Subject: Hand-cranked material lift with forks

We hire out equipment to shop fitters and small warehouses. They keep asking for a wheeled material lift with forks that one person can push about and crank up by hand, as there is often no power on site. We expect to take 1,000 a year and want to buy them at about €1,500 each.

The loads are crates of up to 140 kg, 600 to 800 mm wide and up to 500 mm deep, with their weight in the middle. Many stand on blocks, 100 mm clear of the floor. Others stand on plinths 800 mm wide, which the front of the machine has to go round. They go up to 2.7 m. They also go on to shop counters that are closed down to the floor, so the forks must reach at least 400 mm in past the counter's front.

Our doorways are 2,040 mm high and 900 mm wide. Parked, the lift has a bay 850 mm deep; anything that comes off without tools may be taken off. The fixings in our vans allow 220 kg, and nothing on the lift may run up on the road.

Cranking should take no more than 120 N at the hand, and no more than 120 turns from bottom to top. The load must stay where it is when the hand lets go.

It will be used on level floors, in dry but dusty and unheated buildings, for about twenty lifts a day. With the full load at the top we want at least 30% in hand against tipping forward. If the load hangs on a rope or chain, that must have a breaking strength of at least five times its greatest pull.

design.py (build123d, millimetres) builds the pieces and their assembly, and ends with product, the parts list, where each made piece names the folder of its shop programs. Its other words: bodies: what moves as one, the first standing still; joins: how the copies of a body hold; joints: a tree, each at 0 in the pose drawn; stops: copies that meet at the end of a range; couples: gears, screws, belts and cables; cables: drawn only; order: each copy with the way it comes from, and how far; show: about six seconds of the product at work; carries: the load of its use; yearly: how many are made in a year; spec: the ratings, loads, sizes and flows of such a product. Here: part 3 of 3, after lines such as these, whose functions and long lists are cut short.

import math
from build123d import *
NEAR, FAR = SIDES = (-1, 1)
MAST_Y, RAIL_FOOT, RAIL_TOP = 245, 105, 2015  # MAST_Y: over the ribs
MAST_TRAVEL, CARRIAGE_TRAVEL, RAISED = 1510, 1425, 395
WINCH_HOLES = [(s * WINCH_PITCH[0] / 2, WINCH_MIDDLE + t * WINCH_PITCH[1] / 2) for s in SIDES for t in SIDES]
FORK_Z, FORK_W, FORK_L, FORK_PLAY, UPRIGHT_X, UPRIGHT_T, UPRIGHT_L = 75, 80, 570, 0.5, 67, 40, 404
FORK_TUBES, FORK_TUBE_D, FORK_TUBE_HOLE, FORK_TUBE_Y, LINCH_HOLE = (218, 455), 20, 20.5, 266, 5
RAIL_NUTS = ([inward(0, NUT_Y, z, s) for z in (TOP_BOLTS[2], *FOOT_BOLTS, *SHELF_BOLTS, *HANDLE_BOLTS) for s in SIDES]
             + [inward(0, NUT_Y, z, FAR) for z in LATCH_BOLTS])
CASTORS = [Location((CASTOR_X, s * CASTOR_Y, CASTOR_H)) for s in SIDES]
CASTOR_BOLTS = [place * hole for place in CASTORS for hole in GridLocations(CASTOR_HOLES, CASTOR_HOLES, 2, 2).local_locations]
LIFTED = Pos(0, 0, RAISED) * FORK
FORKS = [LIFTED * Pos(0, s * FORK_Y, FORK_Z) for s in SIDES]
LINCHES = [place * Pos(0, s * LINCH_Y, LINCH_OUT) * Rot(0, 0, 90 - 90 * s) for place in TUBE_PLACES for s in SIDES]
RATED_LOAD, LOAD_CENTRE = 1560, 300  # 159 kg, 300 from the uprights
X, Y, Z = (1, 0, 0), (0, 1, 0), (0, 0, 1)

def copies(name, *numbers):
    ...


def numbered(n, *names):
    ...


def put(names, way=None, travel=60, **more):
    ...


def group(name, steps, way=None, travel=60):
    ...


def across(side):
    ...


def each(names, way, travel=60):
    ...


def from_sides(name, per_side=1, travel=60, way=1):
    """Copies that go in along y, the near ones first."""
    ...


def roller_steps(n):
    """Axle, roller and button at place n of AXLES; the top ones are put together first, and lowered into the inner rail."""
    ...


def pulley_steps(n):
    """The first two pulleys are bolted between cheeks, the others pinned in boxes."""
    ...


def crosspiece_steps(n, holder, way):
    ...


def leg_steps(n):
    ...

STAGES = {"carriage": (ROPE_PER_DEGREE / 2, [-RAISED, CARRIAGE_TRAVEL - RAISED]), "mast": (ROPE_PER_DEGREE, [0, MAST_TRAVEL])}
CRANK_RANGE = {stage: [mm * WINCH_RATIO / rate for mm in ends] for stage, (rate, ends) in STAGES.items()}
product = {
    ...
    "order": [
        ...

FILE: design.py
        *group("shelf", [put(["Shelf tube-1"]), put(["Winch shelf-1"], across(NEAR), 100), put(["Shelf cheek-1"], Y), put(["Winch plate-1"], X),
                         put(numbered(1, "Winch frame", "Winch cover", "Winch drum", "Winch crank", "Winch grip") + copies("Winch bush", 1, 2), (-1, 0, 0), 80),
                         *[put([f"Winch bolt-{n}"], path=[(-22, 0, 0), (0, 0, 90) if z > 0 else (0, y, 0)]) for n, (y, z) in enumerate(WINCH_HOLES, 1)],
                         put(copies("Winch nut", 1, 2, 3, 4), X, 20)], (-1, 0, 0)),
        *from_sides("Shelf screw", 2), *from_sides("Handle bracket"), *from_sides("Handle screw", 2),
        *group("hold-down", [put(["Latch arm-1"]), put(copies("Latch quadrant", 1, 2), (-1, 0, 0)), put(["Latch lever-1"], Z, 80),
                             *each(numbered(1, "Lever shim", "Lever bolt", "Lever pin"), across(NEAR)), *each(numbered(1, "Lever washer", "Lever nut"), Y, 30)], (-1, 0, 0), 70),
        put(copies("Latch screw", 1, 2), Y),
        *[put([f"Rail nut-{n}" for n, place in enumerate(RAIL_NUTS, 1) if n > 2 and place.position.Y * s > 0], across(-s), 15) for s in SIDES],
        # The inner frame goes in from above, and comes out that way once the four long head screws are drawn
        *group("inner frame", [
            put(["Near inner rail-1"]), *group("bottom crosspiece", crosspiece_steps(1, copies("Foot cheek", 1, 2), (0, 0, -1)), Y),
            put(["Far inner rail-1"], Y), put(copies("Crosspiece screw", 1, 2), across(NEAR)), put(copies("Crosspiece screw", 5, 6), Y),
            *[step for n, s in enumerate(SIDES, 1) for step in (put([f"Up stop-{n + 2}"], across(s)), put([f"Stop screw-{n}"], across(-s)), *roller_steps(n + 2))],
            *group("carriage", [put(["Carriage plate-1"]), put(copies("Carriage tube", 1, 2), Y), put(["Carriage plate-2"], Y), put(["Pulley box-2"], X),
                                *pulley_steps(4), *[step for n in (5, 6, 7, 8) for step in roller_steps(n)]], Z, RAIL_TOP - RAISED),
            *group("top crosspiece", [*crosspiece_steps(2, ["Pulley box-1"], X), *each(numbered(1, "Anchor sleeve", "Rope eye", "Anchor bolt"), X, 70),
                                      put(["Anchor nut-1"], (-1, 0, 0))], Z, 120),
            put(copies("Crosspiece screw", 3, 4), across(NEAR)), put(copies("Crosspiece screw", 7, 8), Y)], Z, RAIL_TOP),
        *group("head", [put(["Head tube-1"]), *from_sides("Top bracket"), put(copies("Head cheek", 1, 2), (0, 0, -1)), *pulley_steps(1)], (-1, 0, 0)),
        put(copies("Rail nut", 1, 2), Z, 25), *from_sides("Head screw"),
        *[step for n, s in enumerate(SIDES, 1) for step in (put([f"Up stop-{n}"], Z, 110), put([f"Long head screw-{n}"], across(s)), *roller_steps(n))],
        *group("rear frame", [put(["Castor beam-1"]), put(copies("Castor pad", 1, 2), (0, 0, -1)), put(copies("Side plate", 1, 2), X), put(["Tie tube-1"], Z, 100),
                              *[put(numbered(n, "Castor plate", "Castor fork", "Castor centre", "Castor tread", "Castor brake"), (0, 0, -1)) for n in (1, 2)],
                              *[put([f"Castor nut-{n}"], (place.position - CASTORS[(n - 1) // 4].position).normalized(), 30) for n, place in enumerate(CASTOR_BOLTS, 1)],
                              put(copies("Castor screw", *range(1, 9)), Z)], (-1, 0, 0), 80),
        *from_sides("Side screw", 3), *from_sides("Side nut", 3, way=-1),
        *leg_steps(1), *leg_steps(2), *[put(numbered(n, "Leg lock body", "Leg lock pin"), Z) for n in (1, 2)],
        put(["Counterweight-1"], Z, 200), put(copies("Weight washer", 1, 2) + ["Lifting thread plug-1"], Z), put(copies("Weight bolt", 1, 2), Z, 170),
        put(copies("Weight sleeve", 1, 2), (0, 0, -1), 70), put(copies("Weight nut", 1, 2), (0, 0, -1)),
        *group("handle", [put(["Handle bar-1"]), put(["Handle sleeve-1"], Y, 2 * MAST_Y)], Z), *from_sides("Bar bolt"),
        *group("manual holder", [put(["Manual tube-1"]), put(["Tube clip-1"], (0, 0, -1), 100), put(["Tube clip-2"], Z, 100), put(["Top cap-1"], Z),
                                 put(["Bottom cap-1"], (0, 0, -1))], across(NEAR)),
        put(copies("Clip screw", 1, 2), across(NEAR)),
        put(["Rope coil-1"], in_place="wound"),
        put(copies("Fork tube", 1, 2), across(NEAR), 2 * FORK_TUBE_Y),
        *[put(copies("Fork collar", n, n + 2), across(s), 120) for n, s in enumerate(SIDES, 1)],
        put(copies("Collar screw", 1, 2, 3, 4), Plane(LIFTED).x_dir, 20),
        *[step for n, s in enumerate(SIDES, 1) for step in group(f"fork {n}", [
            put([f"Fork blade-{n}"]), put(copies("Heel rib", 2 * n - 1, 2 * n), (0, 0, -1)), put([f"Fork upright-{n}"], Z)], across(s), 110)],
        *[put(copies("Fork washer", n, n + 2), across(s), 20) for n, s in enumerate(SIDES, 1)],
        *[put(numbered(n, "Linch pin", "Linch ring"), Plane(place).z_dir, 45) for n, place in enumerate(LINCHES, 1)],
    ],
    "show": [{"move": {f"crank for {stage}": CRANK_RANGE[stage][1]}, "seconds": seconds, "steady": True} for stage, seconds in (("carriage", 3.4), ("mast", 2.5))],
    "carries": [{"on": copies("Fork blade", 1, 2), "newtons": RATED_LOAD}],
    "spec": {"size": [None, None, 2020], "grams": 196000,
             "work": [{"drive": f"crank for {stage}", "by": "arm", "out": stage, "travel": high - low, "newtons": RATED_LOAD} for stage, (_, (low, high)) in STAGES.items()],
             "loads": [{"on": f"Fork blade-{n}", "newtons": RATED_LOAD / 2, "way": (0, 0, -1),
                        "at": (place * Pos(UPRIGHT_T / 2 + LOAD_CENTRE, 0)).position} for n, place in enumerate(FORKS, 1)]},
}
